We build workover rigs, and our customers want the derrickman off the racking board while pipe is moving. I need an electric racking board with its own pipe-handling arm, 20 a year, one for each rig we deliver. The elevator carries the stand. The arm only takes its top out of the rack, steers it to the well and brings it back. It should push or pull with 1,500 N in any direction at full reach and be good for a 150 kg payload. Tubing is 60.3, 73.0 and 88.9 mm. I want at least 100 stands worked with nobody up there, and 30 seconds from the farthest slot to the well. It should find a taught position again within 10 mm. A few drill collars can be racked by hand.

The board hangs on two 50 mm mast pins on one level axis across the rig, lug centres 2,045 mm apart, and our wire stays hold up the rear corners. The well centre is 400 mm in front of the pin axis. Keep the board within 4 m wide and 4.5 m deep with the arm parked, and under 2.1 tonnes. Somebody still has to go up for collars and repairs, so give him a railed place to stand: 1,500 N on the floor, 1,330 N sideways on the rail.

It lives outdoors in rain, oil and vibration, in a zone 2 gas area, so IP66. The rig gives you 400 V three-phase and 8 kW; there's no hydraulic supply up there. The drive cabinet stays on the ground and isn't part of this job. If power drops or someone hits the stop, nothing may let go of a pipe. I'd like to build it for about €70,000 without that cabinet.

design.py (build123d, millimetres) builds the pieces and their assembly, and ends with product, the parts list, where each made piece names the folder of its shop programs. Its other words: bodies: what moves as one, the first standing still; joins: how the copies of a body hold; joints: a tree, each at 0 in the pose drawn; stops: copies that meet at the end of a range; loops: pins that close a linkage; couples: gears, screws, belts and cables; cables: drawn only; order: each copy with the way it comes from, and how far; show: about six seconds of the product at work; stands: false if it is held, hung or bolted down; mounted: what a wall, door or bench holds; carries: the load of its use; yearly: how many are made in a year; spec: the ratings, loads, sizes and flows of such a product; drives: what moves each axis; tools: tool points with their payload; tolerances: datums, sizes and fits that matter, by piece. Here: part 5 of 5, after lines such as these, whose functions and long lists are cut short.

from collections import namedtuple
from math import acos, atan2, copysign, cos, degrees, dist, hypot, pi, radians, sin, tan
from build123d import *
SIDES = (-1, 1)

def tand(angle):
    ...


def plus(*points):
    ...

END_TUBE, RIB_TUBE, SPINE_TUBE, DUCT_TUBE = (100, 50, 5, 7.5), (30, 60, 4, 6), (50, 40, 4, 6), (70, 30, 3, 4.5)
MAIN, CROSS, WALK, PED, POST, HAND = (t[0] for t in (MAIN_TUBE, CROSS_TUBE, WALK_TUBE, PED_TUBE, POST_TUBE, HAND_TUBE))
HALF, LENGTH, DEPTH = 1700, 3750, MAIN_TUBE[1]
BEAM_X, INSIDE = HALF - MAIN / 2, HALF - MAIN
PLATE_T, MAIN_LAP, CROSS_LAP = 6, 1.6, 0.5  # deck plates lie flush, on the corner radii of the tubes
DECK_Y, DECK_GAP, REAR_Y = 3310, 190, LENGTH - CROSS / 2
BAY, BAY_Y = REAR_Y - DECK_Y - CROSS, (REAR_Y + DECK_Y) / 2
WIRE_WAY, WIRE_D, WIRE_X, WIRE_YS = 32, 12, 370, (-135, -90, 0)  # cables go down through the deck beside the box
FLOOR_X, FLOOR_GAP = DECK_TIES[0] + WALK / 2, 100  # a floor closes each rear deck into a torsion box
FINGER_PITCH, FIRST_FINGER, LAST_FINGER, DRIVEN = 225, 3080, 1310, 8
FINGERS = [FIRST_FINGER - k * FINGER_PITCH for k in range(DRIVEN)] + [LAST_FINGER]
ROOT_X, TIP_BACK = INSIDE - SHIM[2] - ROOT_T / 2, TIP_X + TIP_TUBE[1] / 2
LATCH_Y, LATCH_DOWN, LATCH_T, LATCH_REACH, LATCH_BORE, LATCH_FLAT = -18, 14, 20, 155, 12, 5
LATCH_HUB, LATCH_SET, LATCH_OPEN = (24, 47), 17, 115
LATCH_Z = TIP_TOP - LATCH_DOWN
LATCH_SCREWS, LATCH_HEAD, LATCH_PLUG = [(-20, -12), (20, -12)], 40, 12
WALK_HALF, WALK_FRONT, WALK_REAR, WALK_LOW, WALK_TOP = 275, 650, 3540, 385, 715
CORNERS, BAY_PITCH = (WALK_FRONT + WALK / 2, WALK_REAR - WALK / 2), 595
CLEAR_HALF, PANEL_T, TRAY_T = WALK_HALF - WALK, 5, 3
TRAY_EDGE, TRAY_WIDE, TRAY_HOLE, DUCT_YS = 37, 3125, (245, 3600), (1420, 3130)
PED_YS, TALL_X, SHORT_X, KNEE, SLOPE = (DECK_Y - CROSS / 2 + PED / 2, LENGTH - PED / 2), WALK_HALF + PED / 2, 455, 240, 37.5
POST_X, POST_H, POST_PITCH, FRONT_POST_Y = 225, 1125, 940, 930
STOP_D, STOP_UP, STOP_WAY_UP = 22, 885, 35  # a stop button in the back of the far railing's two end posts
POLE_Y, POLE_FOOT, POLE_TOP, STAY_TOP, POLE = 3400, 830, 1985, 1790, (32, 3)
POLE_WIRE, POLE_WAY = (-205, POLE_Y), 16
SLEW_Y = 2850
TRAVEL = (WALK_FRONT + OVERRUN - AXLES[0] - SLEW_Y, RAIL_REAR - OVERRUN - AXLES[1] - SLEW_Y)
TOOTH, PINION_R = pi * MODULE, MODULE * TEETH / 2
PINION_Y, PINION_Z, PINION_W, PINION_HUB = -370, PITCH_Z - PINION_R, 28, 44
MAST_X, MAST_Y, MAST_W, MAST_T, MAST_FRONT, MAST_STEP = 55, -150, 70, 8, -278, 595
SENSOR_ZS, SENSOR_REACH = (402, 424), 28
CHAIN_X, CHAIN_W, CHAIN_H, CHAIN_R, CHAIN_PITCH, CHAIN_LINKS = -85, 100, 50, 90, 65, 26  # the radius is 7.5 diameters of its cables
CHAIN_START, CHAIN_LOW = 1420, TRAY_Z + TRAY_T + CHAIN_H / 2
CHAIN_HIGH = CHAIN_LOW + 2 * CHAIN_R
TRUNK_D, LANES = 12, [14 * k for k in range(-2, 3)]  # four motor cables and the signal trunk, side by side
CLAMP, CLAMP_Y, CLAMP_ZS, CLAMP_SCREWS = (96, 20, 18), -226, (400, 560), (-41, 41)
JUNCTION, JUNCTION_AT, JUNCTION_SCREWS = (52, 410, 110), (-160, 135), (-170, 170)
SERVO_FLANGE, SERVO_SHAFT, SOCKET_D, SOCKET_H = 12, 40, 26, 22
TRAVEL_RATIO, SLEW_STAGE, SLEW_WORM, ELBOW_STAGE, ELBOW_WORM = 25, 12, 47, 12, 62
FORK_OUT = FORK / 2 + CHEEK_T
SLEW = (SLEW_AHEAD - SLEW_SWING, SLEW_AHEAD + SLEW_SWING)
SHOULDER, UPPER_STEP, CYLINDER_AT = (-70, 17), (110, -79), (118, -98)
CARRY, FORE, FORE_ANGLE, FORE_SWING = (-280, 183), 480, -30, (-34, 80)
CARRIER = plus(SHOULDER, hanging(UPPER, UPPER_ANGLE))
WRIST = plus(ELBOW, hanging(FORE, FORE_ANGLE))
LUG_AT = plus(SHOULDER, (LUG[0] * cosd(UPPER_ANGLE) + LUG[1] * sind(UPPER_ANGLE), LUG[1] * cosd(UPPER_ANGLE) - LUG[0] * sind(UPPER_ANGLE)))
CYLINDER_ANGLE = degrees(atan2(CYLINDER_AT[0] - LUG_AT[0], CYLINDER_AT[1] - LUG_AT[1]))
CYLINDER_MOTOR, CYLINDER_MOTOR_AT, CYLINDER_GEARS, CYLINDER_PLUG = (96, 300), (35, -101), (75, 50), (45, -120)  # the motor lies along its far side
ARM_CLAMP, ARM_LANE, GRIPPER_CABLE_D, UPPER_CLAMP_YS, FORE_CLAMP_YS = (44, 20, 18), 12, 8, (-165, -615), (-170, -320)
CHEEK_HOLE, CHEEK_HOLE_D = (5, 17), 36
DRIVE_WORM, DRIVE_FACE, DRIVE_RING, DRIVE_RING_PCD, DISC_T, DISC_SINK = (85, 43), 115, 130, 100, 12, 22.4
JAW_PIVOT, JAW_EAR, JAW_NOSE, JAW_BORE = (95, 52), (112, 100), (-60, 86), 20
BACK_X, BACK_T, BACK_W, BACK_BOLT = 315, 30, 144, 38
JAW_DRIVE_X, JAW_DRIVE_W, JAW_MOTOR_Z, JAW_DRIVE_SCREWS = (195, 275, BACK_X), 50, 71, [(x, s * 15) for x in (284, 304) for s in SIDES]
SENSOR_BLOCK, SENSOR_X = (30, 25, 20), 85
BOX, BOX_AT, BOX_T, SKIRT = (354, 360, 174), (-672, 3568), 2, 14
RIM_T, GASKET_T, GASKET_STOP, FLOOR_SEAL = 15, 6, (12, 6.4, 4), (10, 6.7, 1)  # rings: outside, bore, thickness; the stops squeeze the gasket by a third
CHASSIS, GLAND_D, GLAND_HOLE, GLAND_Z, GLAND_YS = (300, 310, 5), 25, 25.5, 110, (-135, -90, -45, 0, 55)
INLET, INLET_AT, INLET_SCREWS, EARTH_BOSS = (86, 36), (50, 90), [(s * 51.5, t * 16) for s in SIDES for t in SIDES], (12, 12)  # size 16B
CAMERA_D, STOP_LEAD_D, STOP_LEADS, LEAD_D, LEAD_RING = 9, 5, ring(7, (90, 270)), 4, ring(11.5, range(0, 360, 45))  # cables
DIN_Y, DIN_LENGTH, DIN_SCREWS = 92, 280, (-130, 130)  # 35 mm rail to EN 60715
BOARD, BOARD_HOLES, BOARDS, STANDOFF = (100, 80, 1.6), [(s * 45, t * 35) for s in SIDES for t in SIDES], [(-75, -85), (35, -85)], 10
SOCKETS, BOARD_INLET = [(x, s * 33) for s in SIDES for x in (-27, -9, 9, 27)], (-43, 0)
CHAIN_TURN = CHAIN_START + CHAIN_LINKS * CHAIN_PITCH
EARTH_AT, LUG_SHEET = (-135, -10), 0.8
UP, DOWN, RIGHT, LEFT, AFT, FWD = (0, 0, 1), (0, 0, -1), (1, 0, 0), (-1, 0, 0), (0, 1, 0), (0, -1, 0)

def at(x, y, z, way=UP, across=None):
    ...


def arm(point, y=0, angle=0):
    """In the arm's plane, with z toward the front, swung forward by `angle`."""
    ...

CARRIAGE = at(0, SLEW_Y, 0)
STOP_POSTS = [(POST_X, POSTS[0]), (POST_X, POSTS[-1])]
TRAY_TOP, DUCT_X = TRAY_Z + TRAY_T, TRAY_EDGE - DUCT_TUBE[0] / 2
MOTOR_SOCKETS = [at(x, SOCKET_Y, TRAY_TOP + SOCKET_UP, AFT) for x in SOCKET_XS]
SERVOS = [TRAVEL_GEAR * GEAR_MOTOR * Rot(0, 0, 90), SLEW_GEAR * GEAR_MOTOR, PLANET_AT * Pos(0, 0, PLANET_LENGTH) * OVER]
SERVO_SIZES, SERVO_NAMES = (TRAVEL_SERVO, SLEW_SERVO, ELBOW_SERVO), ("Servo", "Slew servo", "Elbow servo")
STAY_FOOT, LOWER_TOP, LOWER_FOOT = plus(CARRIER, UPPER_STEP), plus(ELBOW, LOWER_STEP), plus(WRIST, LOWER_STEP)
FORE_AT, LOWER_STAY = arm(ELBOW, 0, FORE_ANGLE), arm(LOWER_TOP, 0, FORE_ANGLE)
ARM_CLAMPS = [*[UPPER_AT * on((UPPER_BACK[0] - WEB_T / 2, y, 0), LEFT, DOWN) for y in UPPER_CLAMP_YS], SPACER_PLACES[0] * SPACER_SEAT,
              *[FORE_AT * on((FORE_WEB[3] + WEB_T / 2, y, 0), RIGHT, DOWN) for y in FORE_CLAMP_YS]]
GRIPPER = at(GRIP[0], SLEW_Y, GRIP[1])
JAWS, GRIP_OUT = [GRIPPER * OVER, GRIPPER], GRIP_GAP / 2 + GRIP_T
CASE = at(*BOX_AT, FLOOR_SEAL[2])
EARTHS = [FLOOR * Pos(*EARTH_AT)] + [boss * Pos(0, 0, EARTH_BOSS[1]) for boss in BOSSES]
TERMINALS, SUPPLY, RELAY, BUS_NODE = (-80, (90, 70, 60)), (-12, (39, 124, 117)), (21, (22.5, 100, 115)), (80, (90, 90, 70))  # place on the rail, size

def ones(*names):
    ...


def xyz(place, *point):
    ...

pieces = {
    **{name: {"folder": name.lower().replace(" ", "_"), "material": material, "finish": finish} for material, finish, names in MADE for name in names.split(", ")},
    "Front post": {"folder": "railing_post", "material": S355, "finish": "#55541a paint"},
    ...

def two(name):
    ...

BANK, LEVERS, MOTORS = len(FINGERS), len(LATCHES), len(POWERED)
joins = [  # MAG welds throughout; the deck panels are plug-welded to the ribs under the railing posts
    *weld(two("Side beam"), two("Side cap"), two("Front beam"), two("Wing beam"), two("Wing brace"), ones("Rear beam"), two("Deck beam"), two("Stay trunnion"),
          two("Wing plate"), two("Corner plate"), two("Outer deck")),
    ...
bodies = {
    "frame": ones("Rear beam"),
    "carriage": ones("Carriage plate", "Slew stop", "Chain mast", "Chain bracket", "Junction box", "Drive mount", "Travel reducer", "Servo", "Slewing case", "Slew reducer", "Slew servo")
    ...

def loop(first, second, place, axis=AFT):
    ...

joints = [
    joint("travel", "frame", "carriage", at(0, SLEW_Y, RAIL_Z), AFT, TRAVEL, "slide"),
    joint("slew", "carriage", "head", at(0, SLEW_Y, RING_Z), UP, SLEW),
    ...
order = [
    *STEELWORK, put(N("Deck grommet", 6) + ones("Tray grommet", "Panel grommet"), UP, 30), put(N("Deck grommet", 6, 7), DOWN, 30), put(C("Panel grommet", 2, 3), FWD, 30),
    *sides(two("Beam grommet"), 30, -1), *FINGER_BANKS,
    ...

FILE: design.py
def cable(diameter, *corners, finish="black rubber"):
    """Straight from corner to corner, bent at each on a radius of a little over three diameters. A corner is (body, point), or (body, point, radius);
    with a pair of bodies, its bend runs from the one to the other."""
    ways = [(b[1] - a[1]).normalized() for a, b in zip(corners, corners[1:])]
    through = [(*corners[0], ways[0])]
    for (body, corner, *radius), before, after in zip(corners[1:], ways, ways[1:]):
        back = max([3.3 * diameter, *radius]) * tand(before.get_angle(after) / 2) + 0.5
        start, end = body if isinstance(body, tuple) else (body, body)
        through += [(start, corner - before * back, before), (end, corner + after * back, after)]
    return {"d": diameter, "finish": finish,
            "through": [[body, [round(v, 1) for v in point], [round(v, 3) for v in way]] for body, point, way in through + [(*corners[-1], ways[-1])]]}


def via(body, place, *points):
    return [(body, (place * Pos(*point)).position) for point in points]


def wide_bend(body, place, point, radius):
    return (*via(body, place, point)[0], radius)


def fixed(*points):
    return via("frame", at(0, 0, 0), *points)


def boxed(*points):
    return via("frame", CASE, *points)


def riding(*points):
    return via("carriage", CARRIAGE, *points)


GLAND_Y = [BOX_AT[1] + y for y in GLAND_YS]
OUTLET_X, OUTLET_Z, CHASSIS_TOP, UNDER_DECK = BOX_AT[0] + BOX[0] / 2 + 55, GLAND_Z + FLOOR_SEAL[2], BOX_T + CHASSIS[2], -DEPTH - 22
BOARD_TOP, TERMINAL_TOP, SUPPLY_TOP, RELAY_TOP, NODE_TOP = (CHASSIS_TOP + h for h in (STANDOFF + BOARD[2], *[size[2] for _, size in (TERMINALS, SUPPLY, RELAY, BUS_NODE)]))
JUNCTION_FRONT, JUNCTION_SIDE = JUNCTION_AT[1] - JUNCTION[1] / 2, JUNCTION_AT[0] + JUNCTION[0] / 2
CARRIER_AT, CYLINDER_PLACE = arm(CARRIER), arm(CYLINDER_AT, 0, CYLINDER_ANGLE)
RISER, LOOP_X, LOOP_Y, CHORD_SIDE = (262, PED_YS[1] - 44), -92, -270, WALK_HALF + 4
SENSOR_BACK, SENSOR_UP = SENSOR_X + SENSOR_BLOCK[2] / 2 + 14, GRIP_OUT + SENSOR_BLOCK[1] / 2


def to_the_tray(gland, a, b, rise, spot=0):
    """From a gland down through the near deck, along under the rear beam, and up the far rear post through the tray; (a, b) is its place in the bundle."""
    hole_y, low = BOX_AT[1] + WIRE_YS[2] + b, UNDER_DECK - 25
    return fixed((OUTLET_X, GLAND_Y[gland] + spot, OUTLET_Z), (a - WIRE_X, hole_y, OUTLET_Z), (a - WIRE_X, hole_y, low),
                 *[(s * 230, REAR_Y + 20 + 2 * b + a, -DEPTH - 7) for s in SIDES], (a + WIRE_X, hole_y, low), (a + WIRE_X, hole_y, 50),
                 *[(*plus(RISER, (a, b)), z) for z in (130, 320)], *[(*plus(TRAY_HOLE, (a, b)), z) for z in (WALK_LOW, TRAY_TOP + rise)])


def trunk(lane, *start):
    """Forward through the duct, back through the cable chain, and down the mast under two clamps to the carriage's terminal box."""
    duct, lie = DUCT_X + 0.9 * lane, TRAY_TOP + DUCT_TUBE[2] + TRUNK_D / 2
    x, turn, y, z = CHAIN_X + lane, CHAIN_START - 120 - lane, CLAMP_Y + lane, 162 + lane
    drop = MAST_X + MAST_T + TRUNK_D / 2
    return cable(TRUNK_D, *start, *fixed((duct, DUCT_YS[1] + 90, lie), (duct, turn, lie), (x, turn, CHAIN_LOW)),
                 *[(*corner, CHAIN_R - 1) for corner in fixed((x, CHAIN_TURN + CHAIN_R, CHAIN_LOW), (x, CHAIN_TURN + CHAIN_R, CHAIN_HIGH))],
                 *riding((x, y, CHAIN_HIGH), (drop, y, CHAIN_HIGH), (drop, y, z), (JUNCTION_AT[0], y, z), (JUNCTION_AT[0], JUNCTION_FRONT, z)))


def stop_lead(k):
    """Along the far top chord, and up inside its post."""
    (x, y), side, spot = STOP_POSTS[k], SIDES[k], STOP_LEADS[k][1]
    run_z, way_z, ahead = WALK_TOP - WALK / 2 + 3 * side, WALK_TOP + STOP_WAY_UP, y - POST / 2 - 30
    return cable(STOP_LEAD_D, *boxed((RELAY[0] + 4 * side, DIN_Y - 42, RELAY_TOP), (RELAY[0] + 4 * side, DIN_Y - 42, 148), (60, GLAND_YS[3] + spot, 148), (130, GLAND_YS[3] + spot, GLAND_Z)),
                 *to_the_tray(3, 8.5 * side, -3, 45, spot), *fixed((CHORD_SIDE, WALK_REAR + 5, TRAY_TOP + 45), (CHORD_SIDE, CORNERS[1] + 3 * side, TRAY_TOP + 90),
                 (CHORD_SIDE, CORNERS[1] + 3 * side, run_z), (CHORD_SIDE, ahead, run_z), (CHORD_SIDE, ahead, way_z), (x, ahead, way_z), (x, y, way_z), (x, y, WALK_TOP + STOP_UP - 10)))


def out_of_the_junction(y, z):
    return riding((JUNCTION_SIDE, y, 190), (LOOP_X, y, 190), (LOOP_X, y, z))


def to_the_head(layer, lane):
    """A free loop on the carriage plate, and down through the slewing ring: a metre of robot cable shares the slew's 100 degrees each way."""
    x, z = CHEEK_HOLE[0], 274 + 12 * layer
    return out_of_the_junction(190 + 16 * layer, z) + riding((LOOP_X, LOOP_Y, z), (x, LOOP_Y, z), (x, lane, z), (x, lane, 215))


def into_servo(body, k, approach):
    size = SERVO_SIZES[k]
    return via(body, SERVOS[k], *[(size.body / 2 + SOCKET_H + out, 0, -size.plug) for out in (approach, 0)])


def in_line(body, clamp, lane, along, radius=0):
    """A corner on the line of one of an arm clamp's two bores."""
    return wide_bend(body, ARM_CLAMPS[clamp - 1], (lane, along, ARM_CLAMP[2] / 2), radius)


def to_the_carrier(layer, head_lane, lane):
    """Slack behind the shoulder hub, through the upper link's two clamps, and in a hanging loop up to the carrier's."""
    return [*to_the_head(layer, head_lane), wide_bend(("head", "upper link"), CARRIAGE, (CHEEK_HOLE[0], head_lane, 15), 150),
            in_line("upper link", 1, lane, -65, 100), in_line("upper link", 2, lane, 45, 75),
            wide_bend(("upper link", "carrier"), CARRIER_AT, (-150, -5, -lane), 85), in_line("carrier", 3, lane, -80, 60)]


def to_the_gripper(lane):
    """An arch over the carrier's spacer pays out round the elbow hub; after the forearm's two clamps, a loop hangs under the wrist hub."""
    return [in_line("carrier", 3, lane, 95, 35), wide_bend("carrier", ARM_CLAMPS[2], (lane, 95, -63), 35), wide_bend(("carrier", "forearm"), FORE_AT, (37, 0, -lane), 100),
            in_line("forearm", 4, lane, 40, 100), in_line("forearm", 5, lane, -90, 100), wide_bend("forearm", FORE_AT, (58, -FORE, -lane), 30),
            wide_bend(("forearm", "wrist"), arm(WRIST), (25, -72, -lane), 55), wide_bend("wrist", GRIPPER, (BACK_X + 35, 0, JAW_MOTOR_Z), 50),
            *via("wrist", GRIPPER, (JAW_DRIVE_X[2], 0, JAW_MOTOR_Z))]


def latch_lead(bank, k):
    """The eight leads of a bank lie in a ring through gland, deck and side beam; each then turns off through its finger's spigot, and ends in a plug."""
    side, (a, b), y, socket = SIDES[bank], LEAD_RING[k], GLAND_Y[bank], plus(BOARDS[bank], SOCKETS[k])
    high, beam, low, rise = GLAND_Z - side * (12 + 4.5 * k), -DEPTH / 2 + side * b, UNDER_DECK + side * b, INSIDE - FLOOR_GAP + 30 - side * b
    clipped = [(x, REAR_Y - 25 + a, low) for x in (60 - WIRE_X, WIRE_X)]  # across the corridor, under the rear beam
    return cable(LEAD_D, *boxed((*socket, BOARD_TOP), (*socket, high), (95, GLAND_YS[bank] + 2 * a, high), (140, GLAND_YS[bank] + a, GLAND_Z + b)), *fixed(
        (b - WIRE_X, y + a, OUTLET_Z + b), (b - WIRE_X, y + a, low), *(clipped if side > 0 else []), *[(side * rise, BAY_Y + a, z) for z in (low, beam)],
        (side * (BEAM_X + a), BAY_Y + a, beam), (side * (BEAM_X + a), FINGERS[k], beam), (side * (INSIDE + 30), FINGERS[k], -DEPTH / 2), (side * (TIP_BACK + 220), FINGERS[k], -DEPTH / 2),
        *[(side * (TIP_BACK + LATCH_HEAD / 2), FINGERS[k] + LATCH_Y, z) for z in (-DEPTH / 2, LATCH_Z - 20 - LATCH_PLUG)]))


def lug(number, *beyond, body="frame"):
    """Out of an earth lug's barrel, and on in the lug's own directions."""
    return via(body, EARTHS[number - 1] * Pos(0, -12, 8 + LUG_SHEET), (0, 0, 0), *beyond)


def earth_wire(*corners):
    return cable(3, *corners, finish="green plastic")


def jumper(diameter, start, end, high):
    """A lead that arches between two terminals in the box."""
    return cable(diameter, *boxed(start, (*start[:2], high), (*end[:2], high), end))


# Electrics
# The controller, the four servo drives and their safety relay stand in a cabinet on the ground, outside the gas zone.
#   Its four hybrid motor cables end at the sockets on the tray, and its control cable at the box's inlet.
# The board is a zone 2 place: motors and stop buttons are flameproof, and the box is an Ex ec case in which nothing sparks or runs hot.
# Rails: 400 V three-phase, 7.5 kW together at most, from the drives, at most 9 A rated and 15 A peak a motor, on 1.5 mm2 cores; it does not enter the box;
#        230 V 1.2 A, fused on the terminal strip, to the power supply; 24 V 10 A from the power supply for logic and sensors;
#        24 V through the third contact of the box's safety relay, for the jaw actuator and the latch boards; 5 V on each latch board.
# Earth: chassis, box, lid, frame and carriage each have their own lug; a core in each hybrid cable reaches its motor's case.
# The cabinet has the mains fuses and a residual-current breaker, and each drive limits its motor's current.
# Travel, slew and elbow servos, and the shoulder cylinder: drives 1 to 4; each has its own socket, screened hybrid cable and bay of the carriage's terminal box.
#   Their brakes (24 V 0.8 A, from the drives' brake outputs) and absolute encoders have a screened pair each in the same cables.
# Inlet: a 12-core lead to the terminal strip (230 V, earth, both stop channels, camera), and a fieldbus lead to the bus node.
# Jaw actuator (24 V 4.2 A): reversing output of the bus node; signal trunk, terminal box, gripper cable. Its end switches and the pipe sensor: node inputs, same way.
# Two travel switches: the upper slows the carriage to 100 mm/s for the last 60 mm (node input); the lower is the final limit, wired into the stop circuit.
# Sixteen latch actuators (24 V 0.3 A, two at a time) with their switches: a channel each of the two latch boards, which hang on the node's RS-485 port.
# Camera (24 V 4 W): its own lead to the terminal strip.
# Two stop buttons: two contacts each, a lead each to the box's safety relay. It cuts the jaw, which stays locked, and the latches, which spring shut;
#   its first and second contacts go, a pair of cores each, through strip and inlet to the two channels of the cabinet's relay,
#   which takes the torque off the four drives and drops their brakes.
cables = [
    cable(12, *boxed((INLET_AT[0], BOX[1] / 2 - 20, INLET_AT[1]), (INLET_AT[0], 125, INLET_AT[1]), (INLET_AT[0], DIN_Y - 20, 150), (-55, DIN_Y - 20, 150), (-55, DIN_Y - 20, TERMINAL_TOP))),
    cable(7, *boxed((BUS_NODE[0], BOX[1] / 2 - 20, NODE_TOP + 25), (BUS_NODE[0], DIN_Y + 33, NODE_TOP + 25), (BUS_NODE[0], DIN_Y + 33, NODE_TOP))),
    *[earth_wire(*lug(number, (0, 0, out)), *boxed((TERMINALS[0] - 40, DIN_Y + y, 95), (TERMINALS[0] - 40, DIN_Y + y, TERMINAL_TOP))) for number, out, y in ((1, 55, -24), (2, 30, -14), (3, 30, -4))],
    earth_wire(*lug(4, (0, 0, 30)), *lug(5, (0, 0, 16))[::-1]),
    earth_wire(*lug(6, (0, 0, 18), (50, 0, 18), body="carriage"), *riding((-110, 330, 222), (JUNCTION_SIDE, 330, 222))),
    jumper(6, (TERMINALS[0] + 25, DIN_Y + 20, TERMINAL_TOP), (SUPPLY[0], DIN_Y + 20, SUPPLY_TOP), 150),
    jumper(5, (TERMINALS[0] + 10, DIN_Y + 5, TERMINAL_TOP), (RELAY[0], DIN_Y + 5, RELAY_TOP), 160),
    jumper(4, (SUPPLY[0], DIN_Y + 45, SUPPLY_TOP), (RELAY[0], DIN_Y + 45, RELAY_TOP), 145),
    jumper(4, (SUPPLY[0] + 10, DIN_Y + 35, SUPPLY_TOP), (BUS_NODE[0] + 30, DIN_Y + 35, NODE_TOP), 155),
    jumper(5, (RELAY[0], DIN_Y + 20, RELAY_TOP), (BUS_NODE[0] + 15, DIN_Y + 20, NODE_TOP), 145),
    *[jumper(5, (BUS_NODE[0] + x, DIN_Y, NODE_TOP), (*plus(board, BOARD_INLET), BOARD_TOP), 168) for x, board in zip((20, 35), BOARDS)],
    *[trunk(lane, *via("frame", socket, (0, 0, -25), (0, 0, -80))) for lane, socket in zip(LANES, MOTOR_SOCKETS)],
    trunk(LANES[-1], *boxed((BUS_NODE[0] - 20, GLAND_YS[4], NODE_TOP), (BUS_NODE[0] - 20, GLAND_YS[4], 125), (140, GLAND_YS[4], GLAND_Z)), *to_the_tray(4, 0, 5.5, 60)),
    cable(CAMERA_D, *boxed((TERMINALS[0], DIN_Y - 20, TERMINAL_TOP), (TERMINALS[0], DIN_Y - 20, GLAND_Z), (TERMINALS[0], -25, GLAND_Z), (100, -25, GLAND_Z), (140, GLAND_YS[2], GLAND_Z)),
          *to_the_tray(2, 0, -6, 80), *fixed((CLEAR_HALF - 12, WALK_REAR + 5, TRAY_TOP + 80), *[(CLEAR_HALF - 12, WALK_REAR - 70, z) for z in (TRAY_TOP + 80, WALK_TOP - 45)],
                                             (*POLE_WIRE, WALK_TOP - 45), (*POLE_WIRE, WALK_TOP + 20), (-POST_X, POLE_Y, POLE_FOOT - 40), (-POST_X, POLE_Y, POLE_TOP + PLATE_T))),
    *[stop_lead(k) for k in range(2)],
    *[latch_lead(bank, k) for bank in range(2) for k in range(DRIVEN)],
    cable(12, *out_of_the_junction(238, PINION_Z), *into_servo("carriage", 0, 150)),
    cable(12, *out_of_the_junction(300, 305), *into_servo("carriage", 1, 50)),
    *[cable(4, *riding((JUNCTION_SIDE, 160 + 5 * s, 215), *[(105 + 5 * s, y, up) for y, up in ((160 + 5 * s, 215), (160 + 5 * s, 270), (25, 270), (25, 377), (MAST_Y + 55, 377), (MAST_Y, z))],
                       (MAST_X + MAST_T + 14, MAST_Y, z))) for s, z in zip(SIDES, SENSOR_ZS)],
    cable(TRUNK_D, *to_the_head(2, 14), *via("head", arm(CHEEK_HOLE), (0, 0, -14)), wide_bend("head", arm(CHEEK_HOLE), (0, 0, -165), 80),
          wide_bend(("head", "cylinder"), CYLINDER_PLACE, (CYLINDER_PLUG[0], 70, CYLINDER_PLUG[1]), 80),
          *via("cylinder", CYLINDER_PLACE, (CYLINDER_PLUG[0], SOCKET_H - CYLINDER_GEARS[0], CYLINDER_PLUG[1]))),
    cable(TRUNK_D, *to_the_carrier(1, 0, ARM_LANE), *[in_line("carrier", 3, lane, 70) for lane in (ARM_LANE, FORK_OUT + DRIVE_WORM[1])], *into_servo("carrier", 2, 95)),
    cable(GRIPPER_CABLE_D, *to_the_carrier(0, -ARM_LANE, -ARM_LANE), *to_the_gripper(-ARM_LANE)),
    cable(4, *via("wrist", GRIPPER, (SENSOR_BACK, 0, SENSOR_UP), (SENSOR_BACK + 15, 0, SENSOR_UP), (SENSOR_BACK + 15, -42, SENSOR_UP), (295, -42, 65), (295, -JAW_DRIVE_W / 2, 65))),
]

WORM_YIELD, STAGE_YIELD = 0.42, 0.94


def worm_drive(name, number, stage, worm, case_rating, limit):
    """The drive's current limit sets the peak."""
    size, servo_piece = SERVO_SIZES[number - 1], SERVO_NAMES[number - 1]
    rated = min(size.torque * stage * worm * WORM_YIELD * STAGE_YIELD, case_rating)
    return {"joint": name, "by": ones(servo_piece, f"{servo_piece} rotor"), "rated": round(rated, -1), "peak": limit, "speed": round(6 * size.rpm / stage / worm), "brake": True}


def geared(follower, driver, ratio, *between):
    return {"follows": follower, "drive": driver, "ratio": ratio, "between": ones(*between), "unit": True}


product = {
    "name": "Workover rig racking board with pipe arm",
    "yearly": 20,
    "pieces": pieces,
    "bodies": bodies,
    "joins": joins,
    "joints": joints,
    "stops": [{"joint": "travel", "at": TRAVEL[0], "between": ["Roller-1", "Rail buffer-1"]}, {"joint": "travel", "at": TRAVEL[1], "between": ["Roller-3", "Rail buffer-2"]},
              *[{"joint": "slew", "at": angle, "between": ["Stop sector-1", "Slew stop-1"]} for angle in SLEW],
              *[{"joint": f"latch {k}", "at": angle, "between": [f"Latch-{k}", f"Latch post-{k}"]} for k in range(1, LEVERS + 1) for angle in ((0,) if k <= MOTORS else (0, LATCH_OPEN))]],
    "loops": [loop("upper stay", "carrier", arm(STAY_FOOT)), loop("lower stay", "wrist", arm(LOWER_FOOT)), loop("cylinder rod", "upper link", arm(LUG_AT)),
              *[loop(f"jaw link {k}", f"jaw {k}", jaw * Pos(*JAW_EAR), UP) for k, jaw in enumerate(JAWS, 1)]],
    "couples": [
        {"follows": "pinion", "drive": "travel", "ratio": degrees(1 / PINION_R), "between": ["Pinion-1", "Rack-1"]},
        *[{"follows": f"roller {k}", "drive": "travel", "between": [f"Roller-{k}", f"Track strip-{1 if k < 5 else 3}"], "friction": True} for k in (1, 3, 5, 7)],
        geared("travel rotor", "pinion", TRAVEL_RATIO, "Travel reducer hub", "Travel reducer shaft"),
        geared("slew worm", "slew", SLEW_WORM, "Slewing worm", "Slewing ring"), geared("slew rotor", "slew worm", SLEW_STAGE, "Slew reducer hub", "Slew reducer shaft"),
        geared("elbow worm", "elbow", ELBOW_WORM, "Elbow worm", "Elbow ring"), geared("elbow rotor", "elbow worm", -ELBOW_STAGE, "Elbow reducer hub", "Elbow reducer shaft"),
    ],

    "drives": [
        {"joint": "travel", "by": ["Servo-1", "Servo rotor-1"], "rated": 3800, "peak": 7200, "speed": 450, "brake": True},
        worm_drive("slew", 2, SLEW_STAGE, SLEW_WORM, 3500, 3500),  # 1500 N across the gripper takes 2770 N m at full reach
        # 18 kN on the shortest lever, 116 when drawn right in, where a 1500 N pull and the arm's weight take 1300 N m; the lever grows to 220
        {"joint": "shoulder", "by": ["Cylinder-1", "Cylinder rod-1"], "rated": 2000, "peak": 3600, "speed": 25, "brake": True},
        worm_drive("elbow", 3, ELBOW_STAGE, ELBOW_WORM, 1000, 1500),
        # The jaws are set to shut 2 mm short of the pipe, which slides through them; a 1500 N pull puts 5.6 kN on the resting screw. Speed is without load.
        {"joint": "grip", "by": ["Jaw actuator-1", "Jaw rod-1"], "rated": 3000, "peak": 3500, "speed": 20, "brake": True},
        *[{"joint": f"latch {k}", "by": [f"Latch gear head-{k}", f"Latch shaft-{k}"], "rated": 3, "peak": 5, "speed": 120} for k in range(1, MOTORS + 1)],
    ],
    "tools": [{"on": "Gripper top-1", "at": xyz(GRIPPER, 0, 0, 0), "payload_kg": 150}],  # the rig's elevator lifts the stand; the arm steers it with up to 1500 N
    "carries": [{"on": ["Front panel-1"], "newtons": 1500}],
    "cables": cables,
    "order": order,
    "tolerances": {"together": [["Wrist flange", "Gripper back"], ["Rack", "Rack seat"]]},  # their dowel holes are reamed through both, once they are screwed up
    "show": [
        {"move": {"travel": FINGERS[0] - FINGER_PITCH / 2 - SLEW_Y, "grip": 12}, "seconds": 0.6},
        {"move": {"grip": -7.5, "latch 2": 90}, "seconds": 0.6},
        {"move": {"shoulder": -48, "elbow": 1.5}, "seconds": 1},
        {"move": {"travel": -1650, "latch 2": 0}, "seconds": 1.6},
        {"move": {"slew": 35, "shoulder": -43, "elbow": 2}, "seconds": 0.5, "steady": True},
        {"move": {"slew": 60, "shoulder": -28, "elbow": 18}, "seconds": 0.4, "steady": True},
        {"move": {"slew": 90, "shoulder": 11, "elbow": 92}, "seconds": 1},
        {"move": {"grip": 13}, "seconds": 0.5},
        {"move": {"shoulder": -28, "elbow": 18}, "seconds": 0.9},
    ],
    "stands": False,
    "mounted": two("Mast lug"),  # the lugs are only pinned to the mast, and its wire stays carry the rear by the two trunnions
    "spec": {"grams": 1850000,
             "volts": 400, "watts": 8000, "ip": 66,
             "loads": [{"on": "Gripper top-1", "newtons": 1500, "way": RIGHT}, {"on": "Hand rail-1", "newtons": 1330, "way": LEFT}]},
}
